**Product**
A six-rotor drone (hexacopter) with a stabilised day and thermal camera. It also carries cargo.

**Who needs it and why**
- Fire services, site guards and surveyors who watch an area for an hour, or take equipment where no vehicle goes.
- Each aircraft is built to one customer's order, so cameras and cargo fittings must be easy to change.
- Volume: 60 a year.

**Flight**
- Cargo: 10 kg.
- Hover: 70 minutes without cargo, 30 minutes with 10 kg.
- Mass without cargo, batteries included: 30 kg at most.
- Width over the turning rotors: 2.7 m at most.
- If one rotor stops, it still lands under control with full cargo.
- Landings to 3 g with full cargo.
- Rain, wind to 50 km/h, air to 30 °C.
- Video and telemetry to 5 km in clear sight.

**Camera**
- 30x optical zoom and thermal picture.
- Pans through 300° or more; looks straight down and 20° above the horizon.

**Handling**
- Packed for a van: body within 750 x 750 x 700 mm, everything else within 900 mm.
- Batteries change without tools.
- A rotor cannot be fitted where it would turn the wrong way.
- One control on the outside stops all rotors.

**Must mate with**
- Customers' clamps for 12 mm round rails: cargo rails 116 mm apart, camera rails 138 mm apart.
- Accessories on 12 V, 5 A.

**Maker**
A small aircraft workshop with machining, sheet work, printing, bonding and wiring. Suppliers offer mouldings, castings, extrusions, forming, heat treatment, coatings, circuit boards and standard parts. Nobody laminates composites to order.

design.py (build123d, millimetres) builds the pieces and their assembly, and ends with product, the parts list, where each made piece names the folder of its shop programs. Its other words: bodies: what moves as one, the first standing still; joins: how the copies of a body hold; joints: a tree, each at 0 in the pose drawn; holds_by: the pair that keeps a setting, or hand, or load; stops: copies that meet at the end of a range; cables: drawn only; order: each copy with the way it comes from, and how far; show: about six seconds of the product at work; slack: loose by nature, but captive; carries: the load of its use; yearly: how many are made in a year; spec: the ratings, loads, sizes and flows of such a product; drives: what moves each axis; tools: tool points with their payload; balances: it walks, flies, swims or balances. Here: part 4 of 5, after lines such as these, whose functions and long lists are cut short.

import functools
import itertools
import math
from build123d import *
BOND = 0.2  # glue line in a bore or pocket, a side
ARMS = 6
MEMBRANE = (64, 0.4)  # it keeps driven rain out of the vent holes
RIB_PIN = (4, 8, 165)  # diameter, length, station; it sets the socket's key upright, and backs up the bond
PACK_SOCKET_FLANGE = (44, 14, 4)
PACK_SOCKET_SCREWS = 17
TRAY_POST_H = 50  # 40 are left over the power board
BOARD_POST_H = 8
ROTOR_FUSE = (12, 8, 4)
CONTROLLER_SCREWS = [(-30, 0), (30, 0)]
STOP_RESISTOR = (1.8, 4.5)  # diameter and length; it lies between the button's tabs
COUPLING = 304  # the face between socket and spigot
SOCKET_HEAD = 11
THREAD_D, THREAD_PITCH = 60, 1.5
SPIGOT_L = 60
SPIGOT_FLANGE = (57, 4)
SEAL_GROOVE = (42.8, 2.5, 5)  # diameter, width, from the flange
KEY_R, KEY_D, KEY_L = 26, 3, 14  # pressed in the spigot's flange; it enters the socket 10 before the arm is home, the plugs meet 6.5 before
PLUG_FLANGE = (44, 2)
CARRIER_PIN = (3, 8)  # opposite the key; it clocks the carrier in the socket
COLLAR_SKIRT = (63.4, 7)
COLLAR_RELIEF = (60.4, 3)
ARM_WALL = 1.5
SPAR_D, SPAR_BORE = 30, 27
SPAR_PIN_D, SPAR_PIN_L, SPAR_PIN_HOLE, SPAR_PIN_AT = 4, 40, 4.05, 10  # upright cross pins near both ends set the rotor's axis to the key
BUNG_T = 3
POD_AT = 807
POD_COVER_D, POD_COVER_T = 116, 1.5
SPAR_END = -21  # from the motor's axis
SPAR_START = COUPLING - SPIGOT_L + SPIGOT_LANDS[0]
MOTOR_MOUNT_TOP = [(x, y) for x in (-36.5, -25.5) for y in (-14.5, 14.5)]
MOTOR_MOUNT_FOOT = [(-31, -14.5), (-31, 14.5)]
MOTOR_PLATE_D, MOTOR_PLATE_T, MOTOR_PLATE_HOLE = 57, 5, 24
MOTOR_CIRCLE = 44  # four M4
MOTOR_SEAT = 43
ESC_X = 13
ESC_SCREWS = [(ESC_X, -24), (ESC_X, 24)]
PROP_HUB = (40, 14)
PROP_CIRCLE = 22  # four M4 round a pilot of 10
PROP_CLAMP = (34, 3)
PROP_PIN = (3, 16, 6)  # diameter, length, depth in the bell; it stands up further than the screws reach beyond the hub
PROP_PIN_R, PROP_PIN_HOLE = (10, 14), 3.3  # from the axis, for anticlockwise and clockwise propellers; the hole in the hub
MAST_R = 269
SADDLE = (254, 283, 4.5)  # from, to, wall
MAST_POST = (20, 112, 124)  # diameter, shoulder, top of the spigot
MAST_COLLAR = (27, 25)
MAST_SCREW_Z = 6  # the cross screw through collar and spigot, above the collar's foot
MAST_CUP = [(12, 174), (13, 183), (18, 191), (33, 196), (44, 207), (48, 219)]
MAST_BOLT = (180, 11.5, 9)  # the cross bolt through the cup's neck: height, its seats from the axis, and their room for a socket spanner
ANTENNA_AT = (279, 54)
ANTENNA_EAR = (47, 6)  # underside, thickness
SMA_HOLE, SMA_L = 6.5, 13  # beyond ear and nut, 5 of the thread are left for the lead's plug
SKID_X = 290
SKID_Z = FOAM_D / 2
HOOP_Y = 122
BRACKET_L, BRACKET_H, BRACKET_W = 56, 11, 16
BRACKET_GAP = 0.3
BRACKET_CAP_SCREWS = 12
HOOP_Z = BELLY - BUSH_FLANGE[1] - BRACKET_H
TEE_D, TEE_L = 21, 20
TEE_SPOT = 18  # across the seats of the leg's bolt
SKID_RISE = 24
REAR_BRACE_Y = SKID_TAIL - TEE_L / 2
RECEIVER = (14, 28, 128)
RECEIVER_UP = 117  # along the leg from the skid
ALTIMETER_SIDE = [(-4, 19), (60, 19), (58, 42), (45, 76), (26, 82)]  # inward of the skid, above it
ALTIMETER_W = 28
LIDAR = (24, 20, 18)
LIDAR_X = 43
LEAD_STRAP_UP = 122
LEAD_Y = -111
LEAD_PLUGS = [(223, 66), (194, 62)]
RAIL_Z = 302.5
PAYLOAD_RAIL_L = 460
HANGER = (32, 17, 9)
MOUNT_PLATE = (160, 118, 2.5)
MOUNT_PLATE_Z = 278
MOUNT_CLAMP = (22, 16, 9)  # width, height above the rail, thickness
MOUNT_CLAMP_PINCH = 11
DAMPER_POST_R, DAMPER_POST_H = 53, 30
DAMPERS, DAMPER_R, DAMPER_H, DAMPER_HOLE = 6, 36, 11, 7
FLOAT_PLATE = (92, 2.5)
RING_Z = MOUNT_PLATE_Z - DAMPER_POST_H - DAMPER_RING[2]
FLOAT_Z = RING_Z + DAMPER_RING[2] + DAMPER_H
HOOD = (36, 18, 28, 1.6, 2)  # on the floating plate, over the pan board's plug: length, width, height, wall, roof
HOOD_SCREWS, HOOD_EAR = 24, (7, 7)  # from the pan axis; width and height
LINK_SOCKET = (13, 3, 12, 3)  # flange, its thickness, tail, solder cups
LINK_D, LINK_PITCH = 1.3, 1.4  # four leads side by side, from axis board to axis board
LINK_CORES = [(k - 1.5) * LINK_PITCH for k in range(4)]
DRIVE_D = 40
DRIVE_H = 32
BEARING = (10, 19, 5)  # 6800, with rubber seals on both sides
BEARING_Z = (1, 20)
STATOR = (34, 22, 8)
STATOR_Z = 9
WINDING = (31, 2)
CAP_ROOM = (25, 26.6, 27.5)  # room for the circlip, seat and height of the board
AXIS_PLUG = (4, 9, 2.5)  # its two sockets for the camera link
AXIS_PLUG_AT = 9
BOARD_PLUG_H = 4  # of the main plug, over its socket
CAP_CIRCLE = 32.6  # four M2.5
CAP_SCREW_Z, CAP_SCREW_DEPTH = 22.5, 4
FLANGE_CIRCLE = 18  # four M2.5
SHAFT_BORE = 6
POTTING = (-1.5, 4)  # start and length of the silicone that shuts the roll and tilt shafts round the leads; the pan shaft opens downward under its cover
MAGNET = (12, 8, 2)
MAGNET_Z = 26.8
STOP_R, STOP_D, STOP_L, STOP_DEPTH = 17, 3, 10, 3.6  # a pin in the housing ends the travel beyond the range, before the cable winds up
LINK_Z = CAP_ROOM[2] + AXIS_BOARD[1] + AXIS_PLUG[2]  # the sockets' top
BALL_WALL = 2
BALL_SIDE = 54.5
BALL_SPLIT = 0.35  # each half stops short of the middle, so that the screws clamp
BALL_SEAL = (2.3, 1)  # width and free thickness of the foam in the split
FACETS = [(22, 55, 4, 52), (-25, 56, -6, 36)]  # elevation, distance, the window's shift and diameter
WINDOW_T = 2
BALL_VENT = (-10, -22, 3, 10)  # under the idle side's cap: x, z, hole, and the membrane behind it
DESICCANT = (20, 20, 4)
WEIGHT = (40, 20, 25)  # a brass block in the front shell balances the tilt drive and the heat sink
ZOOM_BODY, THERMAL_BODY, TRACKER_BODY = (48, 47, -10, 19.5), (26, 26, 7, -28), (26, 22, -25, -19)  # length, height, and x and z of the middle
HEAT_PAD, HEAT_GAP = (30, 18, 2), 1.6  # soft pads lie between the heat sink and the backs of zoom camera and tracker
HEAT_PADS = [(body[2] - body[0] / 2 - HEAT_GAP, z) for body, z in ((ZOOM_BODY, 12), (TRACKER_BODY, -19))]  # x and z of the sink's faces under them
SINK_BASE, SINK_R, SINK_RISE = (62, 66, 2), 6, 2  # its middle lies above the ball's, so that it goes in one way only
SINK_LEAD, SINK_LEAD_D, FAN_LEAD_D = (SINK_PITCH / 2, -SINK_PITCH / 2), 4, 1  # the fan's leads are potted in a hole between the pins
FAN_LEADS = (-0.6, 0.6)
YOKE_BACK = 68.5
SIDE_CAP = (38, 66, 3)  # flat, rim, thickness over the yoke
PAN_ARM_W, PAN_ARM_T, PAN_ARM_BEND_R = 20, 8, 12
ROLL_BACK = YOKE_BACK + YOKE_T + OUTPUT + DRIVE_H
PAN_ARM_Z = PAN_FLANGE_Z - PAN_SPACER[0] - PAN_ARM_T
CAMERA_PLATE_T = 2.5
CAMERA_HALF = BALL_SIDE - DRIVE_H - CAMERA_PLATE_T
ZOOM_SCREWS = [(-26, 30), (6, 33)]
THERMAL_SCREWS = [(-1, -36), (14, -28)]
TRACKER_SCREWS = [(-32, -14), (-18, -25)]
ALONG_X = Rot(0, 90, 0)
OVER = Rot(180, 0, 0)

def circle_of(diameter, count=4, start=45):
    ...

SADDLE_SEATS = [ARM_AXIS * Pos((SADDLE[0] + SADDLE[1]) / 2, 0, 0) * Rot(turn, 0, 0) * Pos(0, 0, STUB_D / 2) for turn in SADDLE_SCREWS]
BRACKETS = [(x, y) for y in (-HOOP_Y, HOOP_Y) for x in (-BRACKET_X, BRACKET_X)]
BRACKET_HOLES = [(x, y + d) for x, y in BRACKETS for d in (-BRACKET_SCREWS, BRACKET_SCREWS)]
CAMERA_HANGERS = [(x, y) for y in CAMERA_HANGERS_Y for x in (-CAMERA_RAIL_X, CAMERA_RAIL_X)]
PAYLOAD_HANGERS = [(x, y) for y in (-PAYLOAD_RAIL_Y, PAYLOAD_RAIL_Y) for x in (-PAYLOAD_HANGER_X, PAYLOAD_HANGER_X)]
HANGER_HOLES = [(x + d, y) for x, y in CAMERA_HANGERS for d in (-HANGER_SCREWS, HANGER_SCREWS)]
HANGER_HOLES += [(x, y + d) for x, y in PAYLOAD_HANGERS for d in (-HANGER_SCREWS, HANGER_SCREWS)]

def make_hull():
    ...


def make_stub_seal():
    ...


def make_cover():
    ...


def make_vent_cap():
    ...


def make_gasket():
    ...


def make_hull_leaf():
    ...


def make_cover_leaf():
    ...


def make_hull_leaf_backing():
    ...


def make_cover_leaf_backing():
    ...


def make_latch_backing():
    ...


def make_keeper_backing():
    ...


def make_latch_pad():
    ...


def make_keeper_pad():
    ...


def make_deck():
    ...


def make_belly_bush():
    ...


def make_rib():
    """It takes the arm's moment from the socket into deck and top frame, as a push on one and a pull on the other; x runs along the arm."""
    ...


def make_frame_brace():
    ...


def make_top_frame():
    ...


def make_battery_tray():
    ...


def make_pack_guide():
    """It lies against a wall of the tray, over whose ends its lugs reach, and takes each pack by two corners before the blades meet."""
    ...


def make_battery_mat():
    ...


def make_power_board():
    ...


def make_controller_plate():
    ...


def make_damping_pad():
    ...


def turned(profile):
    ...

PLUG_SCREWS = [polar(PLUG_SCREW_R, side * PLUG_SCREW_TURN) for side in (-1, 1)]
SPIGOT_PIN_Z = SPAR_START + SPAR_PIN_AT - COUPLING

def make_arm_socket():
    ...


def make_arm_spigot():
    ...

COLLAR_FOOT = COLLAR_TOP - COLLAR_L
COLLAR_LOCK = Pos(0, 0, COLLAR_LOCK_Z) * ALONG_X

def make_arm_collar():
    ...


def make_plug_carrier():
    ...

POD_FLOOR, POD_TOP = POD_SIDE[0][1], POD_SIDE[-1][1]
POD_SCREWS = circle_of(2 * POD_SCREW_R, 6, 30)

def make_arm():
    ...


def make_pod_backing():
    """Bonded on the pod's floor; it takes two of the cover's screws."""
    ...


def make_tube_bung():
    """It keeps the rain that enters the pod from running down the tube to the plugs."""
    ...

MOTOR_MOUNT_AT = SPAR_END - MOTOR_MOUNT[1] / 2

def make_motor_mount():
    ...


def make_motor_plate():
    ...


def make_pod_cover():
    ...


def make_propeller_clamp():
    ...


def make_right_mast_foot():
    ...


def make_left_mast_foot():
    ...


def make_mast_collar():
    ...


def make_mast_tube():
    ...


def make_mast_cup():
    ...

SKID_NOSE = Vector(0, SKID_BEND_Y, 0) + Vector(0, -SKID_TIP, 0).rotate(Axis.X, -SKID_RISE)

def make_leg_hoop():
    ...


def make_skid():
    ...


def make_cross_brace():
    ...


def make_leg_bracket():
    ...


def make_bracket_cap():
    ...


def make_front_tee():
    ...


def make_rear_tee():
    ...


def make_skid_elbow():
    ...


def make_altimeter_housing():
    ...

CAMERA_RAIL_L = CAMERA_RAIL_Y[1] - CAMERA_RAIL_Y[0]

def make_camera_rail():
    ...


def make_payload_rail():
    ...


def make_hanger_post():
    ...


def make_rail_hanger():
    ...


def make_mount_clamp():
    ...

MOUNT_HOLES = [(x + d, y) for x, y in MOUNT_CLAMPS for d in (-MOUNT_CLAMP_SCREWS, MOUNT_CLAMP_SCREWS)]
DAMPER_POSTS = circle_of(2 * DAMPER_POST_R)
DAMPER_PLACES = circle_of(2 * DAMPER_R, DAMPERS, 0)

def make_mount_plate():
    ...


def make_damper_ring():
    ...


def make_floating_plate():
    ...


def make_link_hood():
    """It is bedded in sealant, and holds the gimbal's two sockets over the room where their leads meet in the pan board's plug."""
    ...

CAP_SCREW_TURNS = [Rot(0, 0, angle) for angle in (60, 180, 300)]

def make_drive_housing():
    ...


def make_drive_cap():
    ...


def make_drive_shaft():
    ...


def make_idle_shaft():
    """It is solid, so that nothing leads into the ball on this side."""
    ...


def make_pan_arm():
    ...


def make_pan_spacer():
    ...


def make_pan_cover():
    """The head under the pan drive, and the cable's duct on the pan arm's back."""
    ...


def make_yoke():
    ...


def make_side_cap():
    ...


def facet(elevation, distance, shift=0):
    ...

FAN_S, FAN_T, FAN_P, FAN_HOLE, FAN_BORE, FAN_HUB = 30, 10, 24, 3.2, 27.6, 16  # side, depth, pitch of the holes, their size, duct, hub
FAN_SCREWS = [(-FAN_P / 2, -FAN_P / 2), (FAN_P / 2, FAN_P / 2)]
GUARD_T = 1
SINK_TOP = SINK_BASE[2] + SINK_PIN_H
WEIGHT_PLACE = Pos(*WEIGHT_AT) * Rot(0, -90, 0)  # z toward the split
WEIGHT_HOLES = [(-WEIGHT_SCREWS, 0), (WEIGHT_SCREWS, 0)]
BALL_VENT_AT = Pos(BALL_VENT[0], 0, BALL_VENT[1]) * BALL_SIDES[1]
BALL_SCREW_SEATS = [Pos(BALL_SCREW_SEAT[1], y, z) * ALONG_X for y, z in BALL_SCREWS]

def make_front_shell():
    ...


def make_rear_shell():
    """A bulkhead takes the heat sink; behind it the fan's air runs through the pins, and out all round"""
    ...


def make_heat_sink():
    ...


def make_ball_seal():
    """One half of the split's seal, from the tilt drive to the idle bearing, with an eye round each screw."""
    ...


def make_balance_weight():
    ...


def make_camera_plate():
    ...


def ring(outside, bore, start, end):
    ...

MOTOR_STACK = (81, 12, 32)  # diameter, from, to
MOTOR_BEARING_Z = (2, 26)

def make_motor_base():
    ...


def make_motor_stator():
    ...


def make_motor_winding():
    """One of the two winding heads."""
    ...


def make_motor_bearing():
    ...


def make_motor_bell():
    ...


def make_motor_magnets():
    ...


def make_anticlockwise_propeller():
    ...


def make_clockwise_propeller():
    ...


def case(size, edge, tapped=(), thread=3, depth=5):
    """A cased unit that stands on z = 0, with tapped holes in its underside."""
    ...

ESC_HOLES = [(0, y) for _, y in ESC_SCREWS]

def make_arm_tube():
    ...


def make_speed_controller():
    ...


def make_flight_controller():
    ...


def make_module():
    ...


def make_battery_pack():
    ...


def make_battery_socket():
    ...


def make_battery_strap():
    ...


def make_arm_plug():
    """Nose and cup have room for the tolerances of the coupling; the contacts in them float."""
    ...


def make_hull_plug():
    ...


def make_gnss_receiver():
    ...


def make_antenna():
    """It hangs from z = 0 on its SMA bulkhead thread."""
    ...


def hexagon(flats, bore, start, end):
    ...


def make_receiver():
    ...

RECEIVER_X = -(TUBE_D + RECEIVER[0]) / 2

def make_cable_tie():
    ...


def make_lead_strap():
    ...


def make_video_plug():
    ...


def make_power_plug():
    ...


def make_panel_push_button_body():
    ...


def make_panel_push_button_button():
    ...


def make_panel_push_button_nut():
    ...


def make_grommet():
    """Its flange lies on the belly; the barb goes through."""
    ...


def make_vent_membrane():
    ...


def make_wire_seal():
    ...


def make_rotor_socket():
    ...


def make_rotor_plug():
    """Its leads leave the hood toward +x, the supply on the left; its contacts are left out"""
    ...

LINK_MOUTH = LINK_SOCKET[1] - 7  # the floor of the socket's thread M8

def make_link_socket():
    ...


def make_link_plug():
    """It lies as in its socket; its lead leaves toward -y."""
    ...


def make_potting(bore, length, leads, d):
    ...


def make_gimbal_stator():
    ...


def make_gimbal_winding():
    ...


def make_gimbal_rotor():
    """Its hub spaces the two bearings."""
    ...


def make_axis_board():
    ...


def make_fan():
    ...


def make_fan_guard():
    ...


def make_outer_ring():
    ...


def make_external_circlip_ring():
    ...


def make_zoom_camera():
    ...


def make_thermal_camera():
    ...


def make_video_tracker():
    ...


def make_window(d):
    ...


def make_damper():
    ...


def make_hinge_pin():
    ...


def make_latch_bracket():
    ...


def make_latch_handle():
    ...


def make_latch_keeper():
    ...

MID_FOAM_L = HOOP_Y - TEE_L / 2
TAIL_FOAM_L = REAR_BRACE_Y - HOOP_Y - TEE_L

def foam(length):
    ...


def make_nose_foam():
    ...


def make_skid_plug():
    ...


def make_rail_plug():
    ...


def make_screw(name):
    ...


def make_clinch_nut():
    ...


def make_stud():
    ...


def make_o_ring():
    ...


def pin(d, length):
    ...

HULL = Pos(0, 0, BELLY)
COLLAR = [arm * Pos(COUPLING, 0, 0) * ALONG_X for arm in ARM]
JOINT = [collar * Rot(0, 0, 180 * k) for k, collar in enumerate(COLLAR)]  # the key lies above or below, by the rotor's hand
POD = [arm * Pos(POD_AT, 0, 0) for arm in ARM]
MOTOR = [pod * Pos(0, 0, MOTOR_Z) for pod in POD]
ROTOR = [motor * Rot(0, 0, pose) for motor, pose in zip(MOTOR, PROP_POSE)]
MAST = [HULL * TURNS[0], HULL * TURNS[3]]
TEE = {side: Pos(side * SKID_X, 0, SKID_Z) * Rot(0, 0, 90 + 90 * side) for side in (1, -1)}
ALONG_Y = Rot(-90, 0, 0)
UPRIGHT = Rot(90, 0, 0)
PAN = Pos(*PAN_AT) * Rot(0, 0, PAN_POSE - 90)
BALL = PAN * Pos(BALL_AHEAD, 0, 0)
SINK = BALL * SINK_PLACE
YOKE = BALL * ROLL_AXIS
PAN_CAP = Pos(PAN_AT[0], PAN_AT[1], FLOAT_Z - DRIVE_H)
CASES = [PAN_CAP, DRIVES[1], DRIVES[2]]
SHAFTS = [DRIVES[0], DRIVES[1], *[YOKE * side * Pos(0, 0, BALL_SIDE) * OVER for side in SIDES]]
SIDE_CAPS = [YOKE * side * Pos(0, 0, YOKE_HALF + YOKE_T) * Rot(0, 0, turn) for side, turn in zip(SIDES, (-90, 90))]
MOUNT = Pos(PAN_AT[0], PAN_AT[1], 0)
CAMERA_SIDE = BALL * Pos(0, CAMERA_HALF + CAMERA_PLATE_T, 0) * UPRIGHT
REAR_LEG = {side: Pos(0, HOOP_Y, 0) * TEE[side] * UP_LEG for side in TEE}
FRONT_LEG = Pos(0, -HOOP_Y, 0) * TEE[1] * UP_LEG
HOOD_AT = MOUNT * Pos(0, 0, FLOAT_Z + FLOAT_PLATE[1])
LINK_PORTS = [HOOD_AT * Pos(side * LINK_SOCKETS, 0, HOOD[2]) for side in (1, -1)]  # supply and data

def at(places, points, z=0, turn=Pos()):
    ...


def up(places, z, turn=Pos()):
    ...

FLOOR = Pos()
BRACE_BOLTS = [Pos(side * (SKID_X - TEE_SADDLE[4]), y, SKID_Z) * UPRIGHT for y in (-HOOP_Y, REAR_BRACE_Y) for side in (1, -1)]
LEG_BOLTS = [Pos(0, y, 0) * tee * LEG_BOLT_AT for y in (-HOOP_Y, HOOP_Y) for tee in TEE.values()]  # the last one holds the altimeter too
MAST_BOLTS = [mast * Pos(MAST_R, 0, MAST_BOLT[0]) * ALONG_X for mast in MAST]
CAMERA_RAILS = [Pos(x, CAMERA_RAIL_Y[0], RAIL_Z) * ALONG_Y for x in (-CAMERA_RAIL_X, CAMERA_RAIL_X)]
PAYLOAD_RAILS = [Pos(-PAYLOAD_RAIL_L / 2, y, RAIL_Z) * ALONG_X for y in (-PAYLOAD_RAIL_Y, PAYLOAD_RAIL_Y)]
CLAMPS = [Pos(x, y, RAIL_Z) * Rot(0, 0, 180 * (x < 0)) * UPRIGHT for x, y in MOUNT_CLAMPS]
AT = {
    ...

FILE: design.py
    "Arm key": at(JOINT, [(KEY_R, 0)], SPIGOT_FLANGE[1] - KEY_L), "Plug screw with thread lock": at(JOINT, PLUG_SCREWS, -SPIGOT_L - PLUG_FLANGE[1], OVER),
    "Tube pin": [place for joint, pod in zip(JOINT, POD) for place in (joint * Pos(-SPAR_PIN_L / 2, 0, SPIGOT_PIN_Z) * ALONG_X, pod * Pos(MOTOR_MOUNT_AT, 0, POD_FLOOR))],
    "Arm spigot": JOINT, "Arm seal": up(JOINT, -SEAL_GROOVE[2] - SEAL_GROOVE[1] / 2), "Arm plug": up(JOINT, -SPIGOT_L), "Arm collar": COLLAR,
    "Collar screw": [collar * COLLAR_LOCK * Pos(0, 0, SPIGOT_FLANGE[0] / 2 + 6) for collar in COLLAR], "Tube bung": at(POD, [(SPAR_END - BUNG_T, 0)], 0, Plane.YZ.location),
    "Pod backing": [pod * Rot(0, 0, angle) * Pos(0, 0, POD_FLOOR + ARM_WALL) for pod in POD for angle in (0, 120, 240)],
    "Arm tube": up(JOINT, SPAR_START - COUPLING), "Arm": POD, "Motor mount": at(POD, [(MOTOR_MOUNT_AT, 0)], 0, Plane.YZ.location),
    "Motor plate": up(MOTOR, -MOTOR_PLATE_T), "Motor plate screw": at(MOTOR, MOTOR_MOUNT_TOP), "Motor screw with thread lock": at(MOTOR, circle_of(MOTOR_CIRCLE), -MOTOR_PLATE_T, OVER),
    "Pod cover": up(POD, POD_FLOOR - POD_COVER_T), "Pod screw": at(POD, POD_SCREWS, POD_FLOOR - POD_COVER_T, OVER),
    "Speed controller": at(POD, [(ESC_X, 0)], POD_FLOOR), "Pod cover screw with thread lock": at(POD, ESC_SCREWS + MOTOR_MOUNT_FOOT, POD_FLOOR - POD_COVER_T, OVER),
    "Motor base": MOTOR, "Motor stator": MOTOR, "Motor bell": ROTOR, "Motor magnets": ROTOR,
    "Motor winding": [place for motor in MOTOR for place in up(motor, MOTOR_STACK[1], OVER) + up(motor, MOTOR_STACK[2])],
    "Motor bearing": [motor * Pos(0, 0, z) for motor in MOTOR for z in MOTOR_BEARING_Z],
    "Propeller pin": [rotor * Pos(0, side * PROP_PIN_R[k % 2], MOTOR_SEAT - PROP_PIN[2]) for k, rotor in enumerate(ROTOR) for side in (-1, 1)],
    "Anticlockwise propeller": up(ROTOR[0::2], MOTOR_SEAT), "Clockwise propeller": up(ROTOR[1::2], MOTOR_SEAT),
    "Propeller clamp": up(ROTOR, MOTOR_SEAT + PROP_HUB[1]), "Propeller screw with thread lock": at(ROTOR, circle_of(PROP_CIRCLE), MOTOR_SEAT + PROP_HUB[1] + PROP_CLAMP[1]),

    "Right mast foot": MAST[:1], "Left mast foot": MAST[1:],
    "Mast collar": [mast * Pos(MAST_R, 0, MAST_POST[1]) for mast in MAST],
    "Mast screw": [mast * Pos(MAST_R + MAST_COLLAR[0] / 2, 0, MAST_POST[1] + MAST_SCREW_Z) * ALONG_X for mast in MAST],
    "Saddle screw": [mast * seat * Pos(0, 0, SADDLE[2] - BOND) for mast in MAST for seat in SADDLE_SEATS],
    "Mast bolt": up(MAST_BOLTS, MAST_BOLT[1]), "Mast nut": up(MAST_BOLTS, -MAST_BOLT[1], OVER),
    "Mast tube": at(MAST, [(MAST_R, 0)], MAST_POST[2]), "Mast cup": at(MAST, [(MAST_R, 0)]), "GNSS receiver": at(MAST, [(MAST_R, 0)], MAST_CUP[-1][1]),
    "Antenna": [HULL * Pos(side * ANTENNA_AT[0], ANTENNA_AT[1], ANTENNA_EAR[0]) for side in (1, -1)],
    "Antenna nut": [HULL * Pos(side * ANTENNA_AT[0], ANTENNA_AT[1], sum(ANTENNA_EAR)) for side in (1, -1)],

    "Leg hoop": [Pos(0, y, HOOP_Z) for y in (-HOOP_Y, HOOP_Y)],
    "Leg bracket": at(FLOOR, BRACKETS, HOOP_Z, Rot(0, 0, 90) * UPRIGHT), "Bracket cap": at(FLOOR, BRACKETS, HOOP_Z, Rot(0, 0, 90) * ALONG_Y),

    "Bracket screw": at(FLOOR, BRACKET_HOLES, HOOP_Z + BRACKET_GAP, OVER)
    + at(FLOOR, [(x, y + d) for x, y in BRACKETS for d in (-BRACKET_CAP_SCREWS, BRACKET_CAP_SCREWS)], HOOP_Z - BRACKET_H, OVER),
    "Skid": [Pos(side * SKID_X, 0, SKID_Z) for side in TEE], "Nose foam": [Pos(side * SKID_X, 0, SKID_Z) for side in TEE],
    "Front foam": [Pos(side * SKID_X, -MID_FOAM_L, SKID_Z) * ALONG_Y for side in TEE], "Rear foam": [Pos(side * SKID_X, 0, SKID_Z) * ALONG_Y for side in TEE],
    "Tail foam": [Pos(side * SKID_X, HOOP_Y + TEE_L / 2, SKID_Z) * ALONG_Y for side in TEE],
    "Skid plug": [Pos(side * SKID_X, 0, SKID_Z) * Pos(SKID_NOSE) * Rot(90 - SKID_RISE, 0, 0) for side in TEE],
    "Front tee": [Pos(0, -HOOP_Y, 0) * tee * UPRIGHT for tee in TEE.values()], "Rear tee": [Pos(0, HOOP_Y, 0) * tee * UPRIGHT for tee in TEE.values()],
    "Skid elbow": [Pos(0, REAR_BRACE_Y, 0) * tee * UPRIGHT for tee in TEE.values()], "Cross brace": [Pos(0, y, SKID_Z) for y in (-HOOP_Y, REAR_BRACE_Y)],
    "Brace bolt": up(BRACE_BOLTS, TEE_L / 2), "Brace nut": up(BRACE_BOLTS, -TEE_L / 2, OVER),
    "Leg bolt": up(LEG_BOLTS[:-1], TEE_SPOT / 2), "Altimeter bolt": up(LEG_BOLTS[-1], ALTIMETER_W / 2),
    "Leg nut": up(LEG_BOLTS[:-1], -TEE_SPOT / 2, OVER) + up(LEG_BOLTS[-1], -ALTIMETER_W / 2, OVER),
    "Altimeter housing": [Pos(0, HOOP_Y, 0) * TEE[-1]], "Altimeter": [Pos(0, HOOP_Y, 0) * TEE[-1] * Pos(LIDAR_X, 0, ALTIMETER_SIDE[0][1])],
    "Receiver": [REAR_LEG[1] * Pos(RECEIVER_X, 0, RECEIVER_UP - RECEIVER[2] / 2)], "Cable tie": [REAR_LEG[1] * Pos(0, 0, RECEIVER_UP + z) for z in (-52, 52)],
    "Lead strap": up(FRONT_LEG, LEAD_STRAP_UP),
    "Video plug": [Pos(LEAD_PLUGS[0][0], LEAD_Y, LEAD_PLUGS[0][1])], "Power plug": [Pos(LEAD_PLUGS[1][0], LEAD_Y, LEAD_PLUGS[1][1])],

    "Camera rail": CAMERA_RAILS, "Payload rail": PAYLOAD_RAILS,
    "Rail plug": [rail * end for rails, length in ((CAMERA_RAILS, CAMERA_RAIL_L), (PAYLOAD_RAILS, PAYLOAD_RAIL_L)) for rail in rails for end in (OVER, Pos(0, 0, length))],
    "Rail hanger": at(FLOOR, CAMERA_HANGERS, RAIL_Z, UPRIGHT) + at(FLOOR, PAYLOAD_HANGERS, RAIL_Z, Rot(0, 0, 90) * UPRIGHT),
    "Hanger post": at(FLOOR, HANGER_HOLES, RAIL_Z + HANGER[1] / 2), "Hanger screw": at(FLOOR, HANGER_HOLES, RAIL_Z - HANGER[1] / 2, OVER),
    "Mount clamp": CLAMPS, "Clamp screw": [clamp * Pos(MOUNT_CLAMP[0] / 2, MOUNT_CLAMP_PINCH, 0) * ALONG_X for clamp in CLAMPS],
    "Mount plate": up(MOUNT, MOUNT_PLATE_Z), "Damper post": at(MOUNT, DAMPER_POSTS, MOUNT_PLATE_Z - DAMPER_POST_H),
    "Mount screw": at(MOUNT, DAMPER_POSTS, RING_Z, OVER) + at(MOUNT, DAMPER_POSTS, MOUNT_PLATE_Z + MOUNT_PLATE[2]) + at(FLOOR, MOUNT_HOLES, MOUNT_PLATE_Z, OVER),
    "Damper ring": up(MOUNT, RING_Z), "Damper": at(MOUNT, DAMPER_PLACES, FLOAT_Z - DAMPER_H), "Floating plate": up(MOUNT, FLOAT_Z),
    "Link hood": [HOOD_AT], "Hood screw": at(MOUNT, [(-HOOD_SCREWS, 0), (HOOD_SCREWS, 0)], FLOAT_Z, OVER), "Link nut": up(LINK_PORTS, -HOOD[4], OVER),
    "Supply socket": LINK_PORTS[:1], "Data socket": LINK_PORTS[1:], "Supply plug": LINK_PORTS[:1], "Data plug": LINK_PORTS[1:],
    "Board plug": at(PAN_CAP, [(AXIS_PLUG_AT, 0)], LINK_Z),

    "Drive housing": CASES, "Drive cap": CASES, "Gimbal stator": CASES, "Axis board": up(CASES, CAP_ROOM[2]), "Stop pin": at(CASES, [(STOP_R, 0)], STOP_DEPTH - STOP_L),
    "Gimbal winding": [place * Pos(0, 0, z) for place in CASES for z in (STATOR_Z - WINDING[1], STATOR_Z + STATOR[2])],
    "Cap screw": [place * turn * Pos(DRIVE_D / 2, 0, CAP_SCREW_Z) * ALONG_X for place in CASES for turn in CAP_SCREW_TURNS],
    "Bearing outer ring": [place * Pos(0, 0, z) for place in CASES for z in BEARING_Z] + up(SHAFTS[3], BEARING_Z[0]),
    "Bearing inner ring": [place * Pos(0, 0, z) for place in SHAFTS[:3] for z in BEARING_Z] + up(SHAFTS[3], BEARING_Z[0]),
    "Drive shaft": SHAFTS[:3], "Idle shaft": SHAFTS[3:], "Shaft potting": [YOKE * Pos(0, 0, ROLL_BACK - DRIVE_H + POTTING[0]), YOKE * ALONG_Y * Pos(0, 0, BALL_SIDE - sum(POTTING))],
    "Gimbal rotor": SHAFTS[:3], "Circlip": up(SHAFTS[:3], BEARING_Z[1] + BEARING[2] + 0.05), "Encoder magnet": up(SHAFTS[:3], MAGNET_Z),
    "Pan arm": [PAN], "Pan cover": [PAN], "Pan spacer": up(PAN, PAN_ARM_Z + PAN_ARM_T), "Pan screw": at(PAN, circle_of(FLANGE_CIRCLE), PAN_ARM_Z, OVER),
    "Yoke": [YOKE], "Side cap": SIDE_CAPS, "Front shell": [BALL], "Rear shell": [BALL], "Camera plate": [CAMERA_SIDE],
    "Gimbal screw": at(SIDE_CAPS, circle_of(FLANGE_CIRCLE), SIDE_CAP[2] - 1.5),
    "Roll drive screw": at(YOKE, circle_of(CAP_CIRCLE), ROLL_BACK + PAN_ARM_T),
    "Plate screw": at(PAN_CAP, circle_of(CAP_CIRCLE), DRIVE_H + FLOAT_PLATE[1]) + at(YOKE, circle_of(FLANGE_CIRCLE), YOKE_BACK, OVER)
    + at(CAMERA_SIDE, ZOOM_SCREWS + THERMAL_SCREWS + TRACKER_SCREWS, 0, OVER),
    "Tilt drive screw": at(CAMERA_SIDE, circle_of(CAP_CIRCLE), CAMERA_PLATE_T),
    "Zoom camera": [BALL], "Thermal camera": [BALL], "Video tracker": [BALL],
    "Zoom window": [BALL * facet(*FACETS[0][:3]) * Pos(0, 0, -WINDOW_T - 0.5)], "Thermal window": [BALL * facet(*FACETS[1][:3]) * Pos(0, 0, -WINDOW_T - 0.5)],
    "Shell screw": [BALL * seat for seat in BALL_SCREW_SEATS], "Heat pad": [BALL * Pos(x, 0, z) * Plane.YZ.location for x, z in HEAT_PADS],
    "Ball vent": up(BALL * BALL_VENT_AT, -BALL_WALL, OVER), "Desiccant": [BALL * Pos(TRACKER_BODY[2], -CAMERA_HALF, TRACKER_BODY[3]) * UPRIGHT],
    "Ball seal": [BALL * Pos(x, 0, 0) * Rot(0, turn, 0) * Plane.YZ.location for x, turn in ((BALL_SPLIT - BALL_SEAL[1], 0), (BALL_SPLIT, 180))],
    "Balance weight": [BALL * WEIGHT_PLACE], "Weight screw": at(BALL * WEIGHT_PLACE, WEIGHT_HOLES, WEIGHT[2]),
    "Heat sink": [SINK], "Fan lead potting": at(SINK, [SINK_LEAD]), "Ball fan": up(SINK, SINK_TOP), "Fan guard": up(SINK, SINK_TOP + FAN_T),
    "Fan screw": at(SINK, FAN_SCREWS, SINK_TOP + FAN_T + GUARD_T),
}
SCREWS = {"Fitting screw": "TAPPING 2.9x16", "Keeper screw": "TAPPING 2.9x19", "Pod screw": "TAPPING 2.9x16",
          "Shell screw": "TAPPING 2.9x16", "Fan screw": "ISO7380 M3x16", "Weight screw": "TAPPING 2.9x32", "Hood screw": "TAPPING 2.9x9.5", "Carrier screw": "TAPPING 2.9x9.5", "Saddle screw": "TAPPING 2.9x9.5",
          "Rib screw": "ISO7380 M4x12", "Frame screw": "ISO7380 M4x12", "Frame brace screw": "ISO7380 M3x6", "Motor screw with thread lock": "ISO4762 M4x10",
          "Propeller screw with thread lock": "ISO7380 M4x25", "Bracket screw": "ISO4762 M4x20", "Hanger screw": "ISO4762 M4x65",
          "Post screw": "ISO10642 M3x6", "Board screw": "ISO7380 M3x5", "Controller screw": "ISO7380 M3x5", "Tray screw with thread lock": "ISO7380 M3x5",
          "Pod cover screw with thread lock": "ISO7380 M3x6", "Motor plate screw": "ISO10642 M3x10", "Mount screw": "ISO7380 M3x8", "Plug screw with thread lock": "ISO7380 M3x8",
          "Brace bolt": "ISO4762 M3x25", "Leg bolt": "ISO4762 M3x25", "Altimeter bolt": "ISO4762 M3x35", "Mast bolt": "ISO4762 M3x30", "Clamp screw": "ISO4762 M3x20",
          "Mast screw": "ISO7380 M3x25", "Collar screw": "ISO4762 M3x6",
          "Cap screw": "ISO4762 M2x5", "Gimbal screw": "ISO7380 M2.5x8", "Pan screw": "ISO7380 M2.5x20", "Roll drive screw": "ISO7380 M2.5x12", "Plate screw": "ISO7380 M2.5x6",
          "Tilt drive screw": "ISO10642 M2.5x6"}


def copies(name, piece=None):
    piece = piece or make_screw(SCREWS[name])
    return [place * piece for place in AT[name]]


if __name__ == "__main__":
    assembly = Compound(children=[
        *copies("Hull", make_hull()),  # Hull
        *copies("Cover", make_cover()),  # Cover
        *copies("Vent cap", make_vent_cap()),  # Vent cap
        *copies("Vent membrane", make_vent_membrane()),  # Vent membrane
        *copies("Gasket", make_gasket()),  # Gasket
        *copies("Hull leaf", make_hull_leaf()),  # Hull leaf
        *copies("Hull leaf backing", make_hull_leaf_backing()),  # Hull leaf backing
        *copies("Cover leaf", make_cover_leaf()),  # Cover leaf
        *copies("Cover leaf backing", make_cover_leaf_backing()),  # Cover leaf backing
        *copies("Hinge pin", make_hinge_pin()),  # Hinge pin
        *copies("Fitting screw"),  # Fitting screw
        *copies("Keeper screw"),  # Keeper screw
        *copies("Latch pad", make_latch_pad()),  # Latch pad
        *copies("Latch backing", make_latch_backing()),  # Latch backing
        *copies("Keeper pad", make_keeper_pad()),  # Keeper pad
        *copies("Keeper backing", make_keeper_backing()),  # Keeper backing
        *copies("Latch bracket", make_latch_bracket()),  # Latch bracket
        *copies("Latch handle", make_latch_handle()),  # Latch handle
        *copies("Latch keeper", make_latch_keeper()),  # Latch keeper
        *copies("Stop button body", make_panel_push_button_body()),  # Stop button body
        *copies("Stop button", make_panel_push_button_button()),  # Stop button
        *copies("Stop button nut", make_panel_push_button_nut()),  # Stop button nut
        *copies("Stop resistor", turned([(0, 0), (STOP_RESISTOR[0], 0), STOP_RESISTOR, (0, STOP_RESISTOR[1])])),  # Stop resistor
        *copies("Deck", make_deck()),  # Deck
        *copies("Grommet", make_grommet()),  # Grommet
        *copies("Deck nut", make_clinch_nut()),  # Deck nut
        *copies("Module stud", make_stud()),  # Module stud
        *copies("Belly bush", make_belly_bush()),  # Belly bush
        *copies("Wire seal", make_wire_seal()),  # Wire seal
        *copies("Rib", make_rib()),  # Rib
        *copies("Frame brace", make_frame_brace()),  # Frame brace
        *copies("Frame brace screw"),  # Frame brace screw
        *copies("Rib screw"),  # Rib screw
        *copies("Top frame", make_top_frame()),  # Top frame
        *copies("Frame screw"),  # Frame screw
        *copies("Tray post", ring(6, 3, 0, TRAY_POST_H)),  # Tray post
        *copies("Board post", ring(6, 3, 0, BOARD_POST_H)),  # Board post
        *copies("Post screw"),  # Post screw
        *copies("Power board", make_power_board()),  # Power board
        *copies("Rotor socket", make_rotor_socket()),  # Rotor socket
        *copies("Rotor fuse", case(ROTOR_FUSE, 0.5)),  # Rotor fuse
        *copies("Rotor plug", make_rotor_plug()),  # Rotor plug
        *copies("Radio", make_module()),  # Radio
        *copies("Payload converter", make_module()),  # Payload converter
        *copies("Damping pad", make_damping_pad()),  # Damping pad
        *copies("Controller plate", make_controller_plate()),  # Controller plate
        *copies("Flight controller", make_flight_controller()),  # Flight controller
        *copies("Board screw"),  # Board screw
        *copies("Module nut", hexagon(5.5, 3, 0, 4)),  # Module nut
        *copies("Controller screw"),  # Controller screw
        *copies("Battery tray", make_battery_tray()),  # Battery tray
        *copies("Battery mat", make_battery_mat()),  # Battery mat
        *copies("Pack guide", make_pack_guide()),  # Pack guide
        *copies("Battery socket", make_battery_socket()),  # Battery socket
        *copies("Tray screw with thread lock"),  # Tray screw with thread lock
        *copies("Battery pack", make_battery_pack()),  # Battery pack
        *copies("Battery strap", make_battery_strap()),  # Battery strap
        *copies("Arm socket", make_arm_socket()),  # Arm socket
        *copies("Socket pin", pin(*RIB_PIN[:2])),  # Socket pin
        *copies("Stub seal", make_stub_seal()),  # Stub seal
        *copies("Arm key", pin(KEY_D, KEY_L)),  # Arm key
        *copies("Plug carrier", make_plug_carrier()),  # Plug carrier
        *copies("Hull plug", make_hull_plug()),  # Hull plug
        *copies("Carrier pin", pin(*CARRIER_PIN)),  # Carrier pin
        *copies("Carrier screw"),  # Carrier screw
        *copies("Arm spigot", make_arm_spigot()),  # Arm spigot
        *copies("Arm seal", make_o_ring()),  # Arm seal
        *copies("Arm plug", make_arm_plug()),  # Arm plug
        *copies("Plug screw with thread lock"),  # Plug screw with thread lock
        *copies("Arm collar", make_arm_collar()),  # Arm collar
        *copies("Collar screw"),  # Collar screw
        *copies("Tube bung", make_tube_bung()),  # Tube bung
        *copies("Pod backing", make_pod_backing()),  # Pod backing
        *copies("Arm tube", make_arm_tube()),  # Arm tube
        *copies("Tube pin", pin(SPAR_PIN_D, SPAR_PIN_L)),  # Tube pin
        *copies("Arm", make_arm()),  # Arm
        *copies("Motor mount", make_motor_mount()),  # Motor mount
        *copies("Motor plate", make_motor_plate()),  # Motor plate
        *copies("Motor plate screw"),  # Motor plate screw
        *copies("Motor screw with thread lock"),  # Motor screw with thread lock
        *copies("Pod cover", make_pod_cover()),  # Pod cover
        *copies("Pod screw"),  # Pod screw
        *copies("Speed controller", make_speed_controller()),  # Speed controller
        *copies("Pod cover screw with thread lock"),  # Pod cover screw with thread lock
        *copies("Motor base", make_motor_base()),  # Motor base
        *copies("Motor stator", make_motor_stator()),  # Motor stator
        *copies("Motor bell", make_motor_bell()),  # Motor bell
        *copies("Motor magnets", make_motor_magnets()),  # Motor magnets
        *copies("Motor winding", make_motor_winding()),  # Motor winding
        *copies("Motor bearing", make_motor_bearing()),  # Motor bearing
        *copies("Anticlockwise propeller", make_anticlockwise_propeller()),  # Anticlockwise propeller
        *copies("Clockwise propeller", make_clockwise_propeller()),  # Clockwise propeller
        *copies("Propeller pin", pin(*PROP_PIN[:2])),  # Propeller pin
        *copies("Propeller clamp", make_propeller_clamp()),  # Propeller clamp
        *copies("Propeller screw with thread lock"),  # Propeller screw with thread lock
        *copies("Right mast foot", make_right_mast_foot()),  # Right mast foot
        *copies("Left mast foot", make_left_mast_foot()),  # Left mast foot
        *copies("Mast collar", make_mast_collar()),  # Mast collar
        *copies("Mast screw"),  # Mast screw
        *copies("Saddle screw"),  # Saddle screw
        *copies("Mast tube", make_mast_tube()),  # Mast tube
        *copies("Mast cup", make_mast_cup()),  # Mast cup
        *copies("Mast bolt"),  # Mast bolt
        *copies("Mast nut", hexagon(5.5, 3, 0, 4)),  # Mast nut
        *copies("GNSS receiver", make_gnss_receiver()),  # GNSS receiver
        *copies("Antenna", make_antenna()),  # Antenna
        *copies("Antenna nut", hexagon(8, 6.35, 0, 2)),  # Antenna nut
        *copies("Leg hoop", make_leg_hoop()),  # Leg hoop
        *copies("Leg bracket", make_leg_bracket()),  # Leg bracket
        *copies("Bracket cap", make_bracket_cap()),  # Bracket cap
        *copies("Bracket screw"),  # Bracket screw
        *copies("Skid", make_skid()),  # Skid
        *copies("Nose foam", make_nose_foam()),  # Nose foam
        *copies("Front foam", foam(MID_FOAM_L)),  # Front foam
        *copies("Rear foam", foam(MID_FOAM_L)),  # Rear foam
        *copies("Tail foam", foam(TAIL_FOAM_L)),  # Tail foam
        *copies("Skid plug", make_skid_plug()),  # Skid plug
        *copies("Front tee", make_front_tee()),  # Front tee
        *copies("Rear tee", make_rear_tee()),  # Rear tee
        *copies("Skid elbow", make_skid_elbow()),  # Skid elbow
        *copies("Cross brace", make_cross_brace()),  # Cross brace
        *copies("Brace bolt"),  # Brace bolt
        *copies("Brace nut", hexagon(5.5, 3, 0, 4)),  # Brace nut
        *copies("Leg bolt"),  # Leg bolt
        *copies("Altimeter bolt"),  # Altimeter bolt
        *copies("Leg nut", hexagon(5.5, 3, 0, 4)),  # Leg nut
        *copies("Altimeter housing", make_altimeter_housing()),  # Altimeter housing
        *copies("Altimeter", case(LIDAR, 1)),  # Altimeter
        *copies("Receiver", make_receiver()),  # Receiver
        *copies("Cable tie", make_cable_tie()),  # Cable tie
        *copies("Lead strap", make_lead_strap()),  # Lead strap
        *copies("Video plug", make_video_plug()),  # Video plug
        *copies("Power plug", make_power_plug()),  # Power plug
        *copies("Camera rail", make_camera_rail()),  # Camera rail
        *copies("Payload rail", make_payload_rail()),  # Payload rail
        *copies("Rail plug", make_rail_plug()),  # Rail plug
        *copies("Rail hanger", make_rail_hanger()),  # Rail hanger
        *copies("Hanger post", make_hanger_post()),  # Hanger post
        *copies("Hanger screw"),  # Hanger screw
        *copies("Mount clamp", make_mount_clamp()),  # Mount clamp
        *copies("Clamp screw"),  # Clamp screw
        *copies("Mount plate", make_mount_plate()),  # Mount plate
        *copies("Damper post", ring(6, 3, 0, DAMPER_POST_H)),  # Damper post
        *copies("Mount screw"),  # Mount screw
        *copies("Damper ring", make_damper_ring()),  # Damper ring
        *copies("Damper", make_damper()),  # Damper
        *copies("Floating plate", make_floating_plate()),  # Floating plate
        *copies("Link hood", make_link_hood()),  # Link hood
        *copies("Hood screw"),  # Hood screw
        *copies("Supply socket", make_link_socket()),  # Supply socket
        *copies("Data socket", make_link_socket()),  # Data socket
        *copies("Link nut", hexagon(12, 10, 0, 2.5)),  # Link nut
        *copies("Supply plug", make_link_plug()),  # Supply plug
        *copies("Data plug", make_link_plug()),  # Data plug
        *copies("Board plug", case((*AXIS_PLUG[:2], BOARD_PLUG_H), 0.5)),  # Board plug
        *copies("Drive housing", make_drive_housing()),  # Drive housing
        *copies("Drive cap", make_drive_cap()),  # Drive cap
        *copies("Gimbal stator", make_gimbal_stator()),  # Gimbal stator
        *copies("Axis board", make_axis_board()),  # Axis board
        *copies("Stop pin", pin(STOP_D, STOP_L)),  # Stop pin
        *copies("Gimbal winding", make_gimbal_winding()),  # Gimbal winding
        *copies("Cap screw"),  # Cap screw
        *copies("Bearing outer ring", make_outer_ring()),  # Bearing outer ring
        *copies("Bearing inner ring", ring(12.9, BEARING[0], 0, BEARING[2])),  # Bearing inner ring
        *copies("Drive shaft", make_drive_shaft()),  # Drive shaft
        *copies("Idle shaft", make_idle_shaft()),  # Idle shaft
        *copies("Shaft potting", make_potting(SHAFT_BORE, POTTING[1], LINK_CORES, LINK_D)),  # Shaft potting
        *copies("Gimbal rotor", make_gimbal_rotor()),  # Gimbal rotor
        *copies("Circlip", make_external_circlip_ring()),  # Circlip
        *copies("Encoder magnet", ring(*MAGNET[:2], 0, MAGNET[2])),  # Encoder magnet
        *copies("Pan arm", make_pan_arm()),  # Pan arm
        *copies("Pan spacer", make_pan_spacer()),  # Pan spacer
        *copies("Pan cover", make_pan_cover()),  # Pan cover
        *copies("Pan screw"),  # Pan screw
        *copies("Yoke", make_yoke()),  # Yoke
        *copies("Side cap", make_side_cap()),  # Side cap
        *copies("Front shell", make_front_shell()),  # Front shell
        *copies("Rear shell", make_rear_shell()),  # Rear shell
        *copies("Camera plate", make_camera_plate()),  # Camera plate
        *copies("Gimbal screw"),  # Gimbal screw
        *copies("Roll drive screw"),  # Roll drive screw
        *copies("Plate screw"),  # Plate screw
        *copies("Tilt drive screw"),  # Tilt drive screw
        *copies("Zoom camera", make_zoom_camera()),  # Zoom camera
        *copies("Thermal camera", make_thermal_camera()),  # Thermal camera
        *copies("Video tracker", make_video_tracker()),  # Video tracker
        *copies("Zoom window", make_window(FACETS[0][3])),  # Zoom window
        *copies("Thermal window", make_window(FACETS[1][3])),  # Thermal window
        *copies("Shell screw"),  # Shell screw
        *copies("Ball seal", make_ball_seal()),  # Ball seal
        *copies("Heat pad", case(HEAT_PAD[:3], 0.5)),  # Heat pad
        *copies("Ball vent", turned([(0, 0), (BALL_VENT[3], 0), (BALL_VENT[3], MEMBRANE[1]), (0, MEMBRANE[1])])),  # Ball vent
        *copies("Desiccant", case(DESICCANT, 3)),  # Desiccant
        *copies("Balance weight", make_balance_weight()),  # Balance weight
        *copies("Weight screw"),  # Weight screw
        *copies("Heat sink", make_heat_sink()),  # Heat sink
        *copies("Fan lead potting", make_potting(SINK_LEAD_D, SINK_BASE[2], FAN_LEADS, FAN_LEAD_D)),  # Fan lead potting
        *copies("Ball fan", make_fan()),  # Ball fan
        *copies("Fan guard", make_fan_guard()),  # Fan guard
        *copies("Fan screw"),  # Fan screw
    ])


# ---------------------------------------------------------------- the product

def all_of(name, *numbers):
    return [f"{name}-{n}" for n in numbers or range(1, len(AT[name]) + 1)]


def share(name, k, count):
    """The k-th set of count copies."""
    return all_of(name, *range(k * count + 1, (k + 1) * count + 1))


def place_of(copy):
    name, number = copy.rsplit("-", 1)
    return AT[name][int(number) - 1]


def point(place, *xyz):
    return [round(v, 3) for v in (place * Pos(*xyz)).position]


def way(place, *xyz):
    return [round(v, 6) for v in (place * Pos(*xyz)).position - place.position]


def made(name, material, finish, **more):
    return {name: {"folder": name.lower().replace(" ", "_"), "material": material, "finish": finish, **more}}


def unit(name, bought, material, finish, grams, **more):
    return {name: {"bought": bought, "material": material, "finish": finish, "grams": grams, **more}}


PITCH = {2: 0.4, 2.5: 0.45, 3: 0.5, 4: 0.7, 6.35: 0.706, 8: 1, 10: 0.75, 12: 0.75, THREAD_D: THREAD_PITCH}


def thread(d, start, end, male=False):
    return {"male": male, "d": d, "pitch": PITCH[d], "from": list(start), "to": list(end)}


def tapped(d, points, start, end):
    return [thread(d, (x, y, start), (x, y, end)) for x, y in points]


def side_tapped(points):
    return [thread(2.5, (x, CAMERA_HALF, z), (x, CAMERA_HALF - 4.5, z)) for x, z in points]


GREY, BLACK, ANODISED = "#4b5058 paint", "#1e1f22 plastic", "#222428 anodised aluminium"
BALL_BLACK = "#26282c paint"
ALUMINIUM, SHEET, SPRINGY = "aluminium 6061-T6", "aluminium 5052-H32", "aluminium 7075-T6"
MOTOR_NAME = "brushless outrunner motor 8120, 100 KV, 44 V, 36 slots, 42 poles, 2.5 N m rated, 4 N m peak, with two 6901 bearings, bell drilled for pins 3 on circles of 20 and 28"
GIMBAL_MOTOR = "frameless torque motor 34 x 8, bore 10, 12 V, 0.1 N m at 1 A, 0.2 N m peak at 2 A"
LATCH_NAME = "rubber draw latch 55 with stainless bracket, 100 N"
BUTTON_NAME = "panel push button 12 mm, latching, flush, normally open, IP67, 2 A"
PIECES = {}

for entry in [
    made("Hull", "PA6", GREY), made("Cover", "ASA", GREY), made("Vent cap", "PA12", "#33363b paint"), made("Gasket", "foam", "black foam"), made("Arm", "PA6", GREY),
    *[made(name, "PA12", BALL_BLACK) for name in ("Front shell", "Rear shell", "Side cap", "Pan cover")],
    *[made(name, "PA12", BLACK) for name in ("Hull leaf", "Cover leaf", "Hull leaf backing", "Cover leaf backing", "Latch pad", "Keeper pad", "Latch backing", "Keeper backing",
                                             "Plug carrier", "Pack guide", "Pod backing", "Right mast foot", "Left mast foot", "Mast cup", "Link hood", "Skid elbow")],
    made("Altimeter housing", "PA12", "#6a6e74 paint"),
    *[made(name, ALUMINIUM, ANODISED) for name in ("Deck", "Top frame", "Controller plate", "Pod cover", "Damper ring", "Floating plate", "Camera plate", "Cross brace",
                                                   "Leg bracket", "Bracket cap", "Camera rail", "Payload rail", "Rail hanger", "Mount clamp", "Mast tube", "Mast collar", "Drive housing", "Drive cap", "Rib", "Heat sink")],
    *[made(name, ALUMINIUM, "anodised aluminium") for name in ("Belly bush", "Motor mount", "Motor plate", "Propeller clamp", "Hanger post", "Arm spigot", "Drive shaft", "Idle shaft", "Pan spacer")],
    *[made(name, SPRINGY, ANODISED) for name in ("Leg hoop", "Skid", "Front tee", "Rear tee")], made("Balance weight", "brass C360", "brass"),
    made("Mount plate", SHEET, "#6c7074 anodised aluminium"), *[made(name, SHEET, ANODISED) for name in ("Frame brace", "Battery tray", "Yoke", "Pan arm")],
    made("Arm socket", ALUMINIUM, ANODISED, threads=[thread(THREAD_D, (0, 0, 0), (0, 0, -SOCKET_HEAD), male=True)]),
    made("Arm collar", ALUMINIUM, "#3c4047 anodised aluminium",
         threads=[thread(THREAD_D, (0, 0, COLLAR_FOOT + COLLAR_SKIRT[1]), (0, 0, SPIGOT_FLANGE[1] - COLLAR_RELIEF[1]))]),
    *[made(name, "foam", "black foam") for name in ("Battery mat", "Damping pad", "Tube bung", "Stub seal", "Ball seal")], made("Power board", "FR4", "green"),

    unit("Motor base", MOTOR_NAME, "aluminium", ANODISED, 55, threads=tapped(4, circle_of(MOTOR_CIRCLE), 0, 6)),
    unit("Motor stator", MOTOR_NAME, "laminated silicon steel", "steel", 187), unit("Motor winding", MOTOR_NAME, "copper", "copper", 44),
    unit("Motor bearing", MOTOR_NAME, "bearing steel", "steel", 11), unit("Motor magnets", MOTOR_NAME, "neodymium", "nickel", 75),
    unit("Motor bell", MOTOR_NAME, "aluminium and steel", "#2a2c30 paint", 115, threads=tapped(4, circle_of(PROP_CIRCLE), MOTOR_SEAT, MOTOR_SEAT - 9)),
    unit("Clockwise propeller", "carbon propeller 30 x 10 inch, clockwise, with two pin holes 3.3 on a circle of 28", "carbon fibre", "#3a3e44 plastic", 100),
    unit("Anticlockwise propeller", "carbon propeller 30 x 10 inch, anticlockwise, with two pin holes 3.3 on a circle of 20", "carbon fibre", "#3a3e44 plastic", 100),
    unit("Speed controller", "brushless speed controller 60 A, 24 to 80 V, potted, sensorless", "aluminium and epoxy", BLACK, 75, threads=tapped(3, ESC_HOLES, 0, 5)),
    unit("Arm tube", f"roll-wrapped carbon fibre tube {SPAR_D} x {SPAR_BORE}, {POD_AT + SPAR_END - SPAR_START} long, cross-drilled in line at both ends", "carbon fibre", BLACK, 112),
    unit("Arm plug", "blind-mate power plug 26 with flange, 2 x 60 A and 2 signal pins, floating", "nylon and plated copper", "#d8b020 plastic", 14),
    unit("Hull plug", "blind-mate power socket 26 with flange, 2 x 60 A and 2 signal pins, floating", "nylon and plated copper", "#d8b020 plastic", 16),
    unit("Battery pack", "lithium-ion battery pack 22.2 V 30 Ah, with slow fuse 100 A, protection board and thermistor", "lithium-ion cells in a case", "#e4e4e0 plastic", 2625),
    unit("Battery socket", "anti-spark battery blade socket, 2 poles, 120 A", "nylon and plated copper", "#d8b020 plastic", 18,
         threads=tapped(3, [(-PACK_SOCKET_SCREWS, 0), (PACK_SOCKET_SCREWS, 0)], 0, -PACK_SOCKET_FLANGE[2])),
    unit("Battery strap", "hook-and-loop battery strap 25 x 450 with buckle", "webbing", "black fabric", 10, flexible=True),
    unit("Flight controller", "flight controller 5 V 3 W with three IMUs and barometer", "aluminium and FR4", "#d86a1c plastic", 80, threads=tapped(3, CONTROLLER_SCREWS, 0, 5)),
    unit("Radio", "video and telemetry radio 2.4 GHz, 24 to 80 V, 8 W, two antenna ports", "aluminium and FR4", "anodised aluminium", 110),
    unit("Payload converter", "DC-DC converter from 24 to 80 V, out 12 V 12 A, with two switched outputs and slow fuses of 5 and 7.5 A", "aluminium and epoxy", ANODISED, 110),
    unit("GNSS receiver", "GNSS receiver with compass, 5 V 1 W, disc 88", "ASA and FR4", BLACK, 55),
    unit("Antenna", "glass fibre rod antenna 2.4 GHz with long SMA bulkhead", "glass fibre", "#f0f0ec plastic", 42, threads=[thread(6.35, (0, 0, 0), (0, 0, SMA_L), male=True)]),
    unit("Antenna nut", "SMA bulkhead nut 1/4-36", "brass", "gold", 0.5, threads=[thread(6.35, (0, 0, 0), (0, 0, 2))]),
    unit("Receiver", "radio control receiver 868 MHz, 5 V 1 W, with built-in dipole", "ABS and FR4", "#55585c plastic", 40),
    unit("Altimeter", "laser altimeter 5 V 1 W, 40 m", "ABS and glass", BLACK, 12),
    unit("Video plug", "HDMI plug, angled, on its lead", "PVC", "#33363b plastic", 8), unit("Power plug", "payload power plug 12 V 7.5 A, on its lead of 2 x 20 AWG", "PVC", BLACK, 4),
    unit("Cable tie", "cable tie 3.6 x 140", "nylon", BLACK, 0.5), unit("Lead strap", "hook-and-loop cable tie 10 x 100", "webbing", "black fabric", 1),
    unit("Grommet", "push-in grommet with barb, hole 12, bore 8, panel 1.5 to 2", "rubber EPDM", "black rubber", 1),
    unit("Vent membrane", "self-adhesive waterproof acrylic vent membrane, disc 64", "acrylic", "#f0f0ec plastic", 0.6, flexible=True),
    unit("Wire seal", "slit cable seal for a hole of 12 and two leads of 1.8", "silicone", "black rubber", 1),
    unit("Rotor socket", "XT60 socket for a board, upright, 60 A", "nylon and plated copper", "#d8b020 plastic", 3.5),
    unit("Rotor plug", "XT60 plug, angled, with hood, 60 A, for 12 AWG", "nylon and plated copper", "#d8b020 plastic", 5),
    unit("Rotor fuse", "surface-mount fuse 60 A, slow, 75 V DC", "ceramic and plated copper", "#e4e4e0 plastic", 1.5),
    *[entry for name, contacts in (("Supply", "4 pins, 3 A"), ("Data", "8 pins, 1.5 A")) for entry in (
        unit(f"{name} socket", f"circular connector M8 A, {contacts}, panel, front mount, IP67", "nickel brass", "nickel", 5,
             threads=[thread(10, (0, 0, 0), (0, 0, -LINK_SOCKET[2]), male=True), thread(8, (0, 0, LINK_SOCKET[1]), (0, 0, LINK_MOUTH))]),
        unit(f"{name} plug", f"circular cable plug M8 A, {contacts}, angled, IP67", "TPU and nickel brass", BLACK, 6, threads=[thread(8, (0, 0, LINK_SOCKET[1]), (0, 0, LINK_MOUTH + 1), male=True)]))],
    unit("Link nut", "panel nut M10 x 0.75", "nickel brass", "nickel", 1, threads=[thread(10, (0, 0, 0), (0, 0, 2.5))]),
    unit("Board plug", "latching wire-to-board plug, 2 x 7 A and 6 signal contacts", "nylon and plated copper", "#e4e4e0 plastic", 0.3),
    *[unit(name, "neutral-cure silicone potting, 0.1 ml", "silicone", "black rubber", 0.1) for name in ("Shaft potting", "Fan lead potting")],
    unit("Heat pad", "ultra-soft thermal gap pad 30 x 18 x 2, 5 W/mK, tacky", "silicone", "#8a8e94 rubber", 3),
    unit("Ball vent", "self-adhesive waterproof acrylic vent membrane, disc 10", "acrylic", "#f0f0ec plastic", 0.05, flexible=True),
    unit("Desiccant", "self-adhesive silica gel pad 20 x 20 x 4", "silica gel", "#e4e4e0 plastic", 1.5),
    unit("Rail plug", "ribbed rubber tube plug 12", "rubber EPDM", "#8a8e94 rubber", 1.1), unit("Ball fan", "axial fan 30 x 30 x 10, 12 V 0.8 W, 7 m3/h, potted, IP68", "pbt, glass-filled", BLACK, 10),
    unit("Fan guard", "finger guard for a fan of 30, stamped", "stainless steel 304", "blackened steel", 3.5),
    unit("Stop button body", BUTTON_NAME, "stainless steel 304", "stainless steel", 5, threads=[thread(12, (0, 0, 0), (0, 0, -12), male=True)]),
    unit("Stop button", BUTTON_NAME, "stainless steel 304", "stainless steel", 0.8),
    unit("Stop resistor", "resistor 10 kilohm, 0.25 W", "ceramic and plated copper", "#e4e4e0 plastic", 0.1),
    unit("Stop button nut", BUTTON_NAME, "nickel brass", "nickel", 1.1, threads=[thread(12, (0, 0, -2), (0, 0, -5))]),
    unit("Latch bracket", LATCH_NAME, "stainless steel 304", "stainless steel", 4), unit("Latch handle", LATCH_NAME, "rubber EPDM", "black rubber", 3),
    unit("Hinge pin", "slotted spring pin ISO 8752 3 x 20, heavy duty, 6.32 kN", "spring steel", "oiled spring steel", 0.662, flexible=True),
    unit("Latch keeper", "keeper for rubber draw latch 55", "stainless steel 304", "stainless steel", 4),
    unit("Nose foam", "foam skid sleeve 34 x 14, 180 long", "foam", "#d0404a foam", 10), unit("Front foam", f"foam skid sleeve 34 x 14, {MID_FOAM_L:g} long, red", "foam", "#d0404a foam", 6),
    unit("Rear foam", f"foam skid sleeve 34 x 14, {MID_FOAM_L:g} long, black", "foam", "#35383c foam", 6), unit("Tail foam", f"foam skid sleeve 34 x 14, {TAIL_FOAM_L:g} long", "foam", "#35383c foam", 8),
    unit("Skid plug", "ribbed rubber tube plug 14", "rubber EPDM", "#6a6e74 rubber", 1.5), unit("Damper", "silicone damping ball 15, for holes of 7", "silicone", "black rubber", 1.5),
    *[unit(name, f"aluminium round spacer M3 x {length}, threaded, outside 6", "aluminium", finish, round(0.06 * length, 1), threads=tapped(3, [(0, 0)], 0, length))
      for name, length, finish in (("Tray post", TRAY_POST_H, "plain aluminium"), ("Board post", BOARD_POST_H, "plain aluminium"), ("Damper post", DAMPER_POST_H, ANODISED))],
    unit("Gimbal stator", GIMBAL_MOTOR, "laminated silicon steel", "steel", 24), unit("Gimbal winding", GIMBAL_MOTOR, "copper", "copper", 6),
    unit("Gimbal rotor", GIMBAL_MOTOR, "steel ring with neodymium magnets", "nickel", 20),
    unit("Encoder magnet", "ring magnet 12 x 8 x 2, magnetised across", "neodymium", "nickel", 0.9),
    unit("Axis board", "gimbal axis board 12 V 2 A, ring-shaped, coated, with processor, motor driver, off-axis magnetic angle encoder, CAN and two 7 A link sockets", "FR4", "green", 3),
    unit("Circlip", "shaft circlip DIN 471 10 x 1, groove 9.6 x 1.1", "spring steel", "blackened spring steel", 0.427),
    unit("Zoom camera", "block camera 30x optical zoom with laser rangefinder and IMU, 12 V 5 W", "aluminium and glass", BLACK, 190, threads=side_tapped(ZOOM_SCREWS)),
    unit("Thermal camera", "thermal camera core 640 x 512, 19 mm lens, 2 W", "aluminium and germanium", BLACK, 55, threads=side_tapped(THERMAL_SCREWS)),
    unit("Video tracker", "video tracker and encoder module 12 V 3 W, with temperature sensor and switched camera outputs", "aluminium and FR4", "anodised aluminium", 35, threads=side_tapped(TRACKER_SCREWS)),
    unit("Zoom window", "coated glass window 52 x 2", "glass", "clear", 11), unit("Thermal window", "germanium window 36 x 2", "germanium", "#6c6660 glass", 11),
    {"Bearing outer ring": {"bought": "BEARING 6800"}, "Bearing inner ring": {"bought": "BEARING 6800"}, "Arm seal": {"bought": "ORING 42x2"},
     "Propeller pin": {"bought": "ISO2338 3x16"}, "Arm key": {"bought": "ISO2338 3x14"}, "Socket pin": {"bought": "ISO2338 4x8"}, "Carrier pin": {"bought": "ISO2338 3x8"}, "Tube pin": {"bought": "ISO2338 4x40"},
     "Leg nut": {"bought": "ISO10511 M3"}, "Mast nut": {"bought": "ISO10511 M3"}, "Stop pin": {"bought": "ISO2338 3x10"}, "Brace nut": {"bought": "ISO10511 M3"}, "Module nut": {"bought": "ISO10511 M3"},
     "Deck nut": {"bought": "CLINCH M4"}, "Module stud": {"bought": "STUD M3x10"}},
    {name: {"bought": size, "finish": "stainless steel"} for name, size in SCREWS.items()},
]:
    PIECES.update(entry)


def drive_case(k):
    return [*[f"{name}-{k + 1}" for name in ("Drive housing", "Drive cap", "Gimbal stator", "Axis board", "Stop pin")],
            *share("Gimbal winding", k, 2), *share("Cap screw", k, 3), *share("Bearing outer ring", k, 2)]


def drive_output(k):
    return [*[f"{name}-{k + 1}" for name in ("Drive shaft", "Gimbal rotor", "Circlip", "Encoder magnet")], *share("Bearing inner ring", k, 2)]


def propeller(k):
    return f"{'Clockwise' if k % 2 else 'Anticlockwise'} propeller-{k // 2 + 1}"


def motor_unit(k):
    return [*[f"Motor {part}-{k + 1}" for part in ("base", "stator", "bell", "magnets")], *share("Motor winding", k, 2), *share("Motor bearing", k, 2)]


BODIES = {
    "airframe": ["Hull-1"],
    **{f"rotor {k + 1}": [f"Motor bell-{k + 1}", f"Motor magnets-{k + 1}", propeller(k), f"Propeller clamp-{k + 1}", *share("Propeller pin", k, 2), *share("Propeller screw with thread lock", k, 4)] for k in range(ARMS)},
    "pan arm": ["Pan arm-1", "Pan spacer-1", "Pan cover-1", *drive_output(0), *drive_case(1), *all_of("Pan screw"), *all_of("Roll drive screw")],
    "yoke": ["Yoke-1", *drive_output(1), *drive_output(2), "Idle shaft-1", "Bearing inner ring-7", *all_of("Shaft potting"), *all_of("Side cap"), *all_of("Gimbal screw"), *share("Plate screw", 1, 4)],
    "ball": ["Front shell-1", "Rear shell-1", *drive_case(2), "Bearing outer ring-7", "Camera plate-1", "Zoom camera-1", "Thermal camera-1", "Video tracker-1", "Zoom window-1",
             "Thermal window-1", *all_of("Shell screw"), *all_of("Tilt drive screw"), *all_of("Plate screw")[8:],
             *all_of("Ball seal"), "Balance weight-1", *all_of("Weight screw"), "Ball vent-1", "Desiccant-1",
             "Heat sink-1", *all_of("Heat pad"), "Fan lead potting-1", "Ball fan-1", "Fan guard-1", *all_of("Fan screw")],
    "cover": ["Cover-1", "Vent cap-1", "Vent membrane-1", "Cover leaf-1", "Cover leaf backing-1", "Keeper pad-1", "Keeper backing-1", "Latch keeper-1", *share("Fitting screw", 1, 4), *all_of("Keeper screw")],
    "latch": ["Latch handle-1"],
    "button": ["Stop button-1"],
    "video plug": ["Video plug-1"],
    "power plug": ["Power plug-1"],
}


def pairs(first, second, how):
    """Joins each copy of the first piece to the copy of the second that has its place in the row."""
    first, second = (all_of(x) if isinstance(x, str) else x for x in (first, second))
    return [[copy, second[k * len(second) // len(first)], how] for k, copy in enumerate(first)]
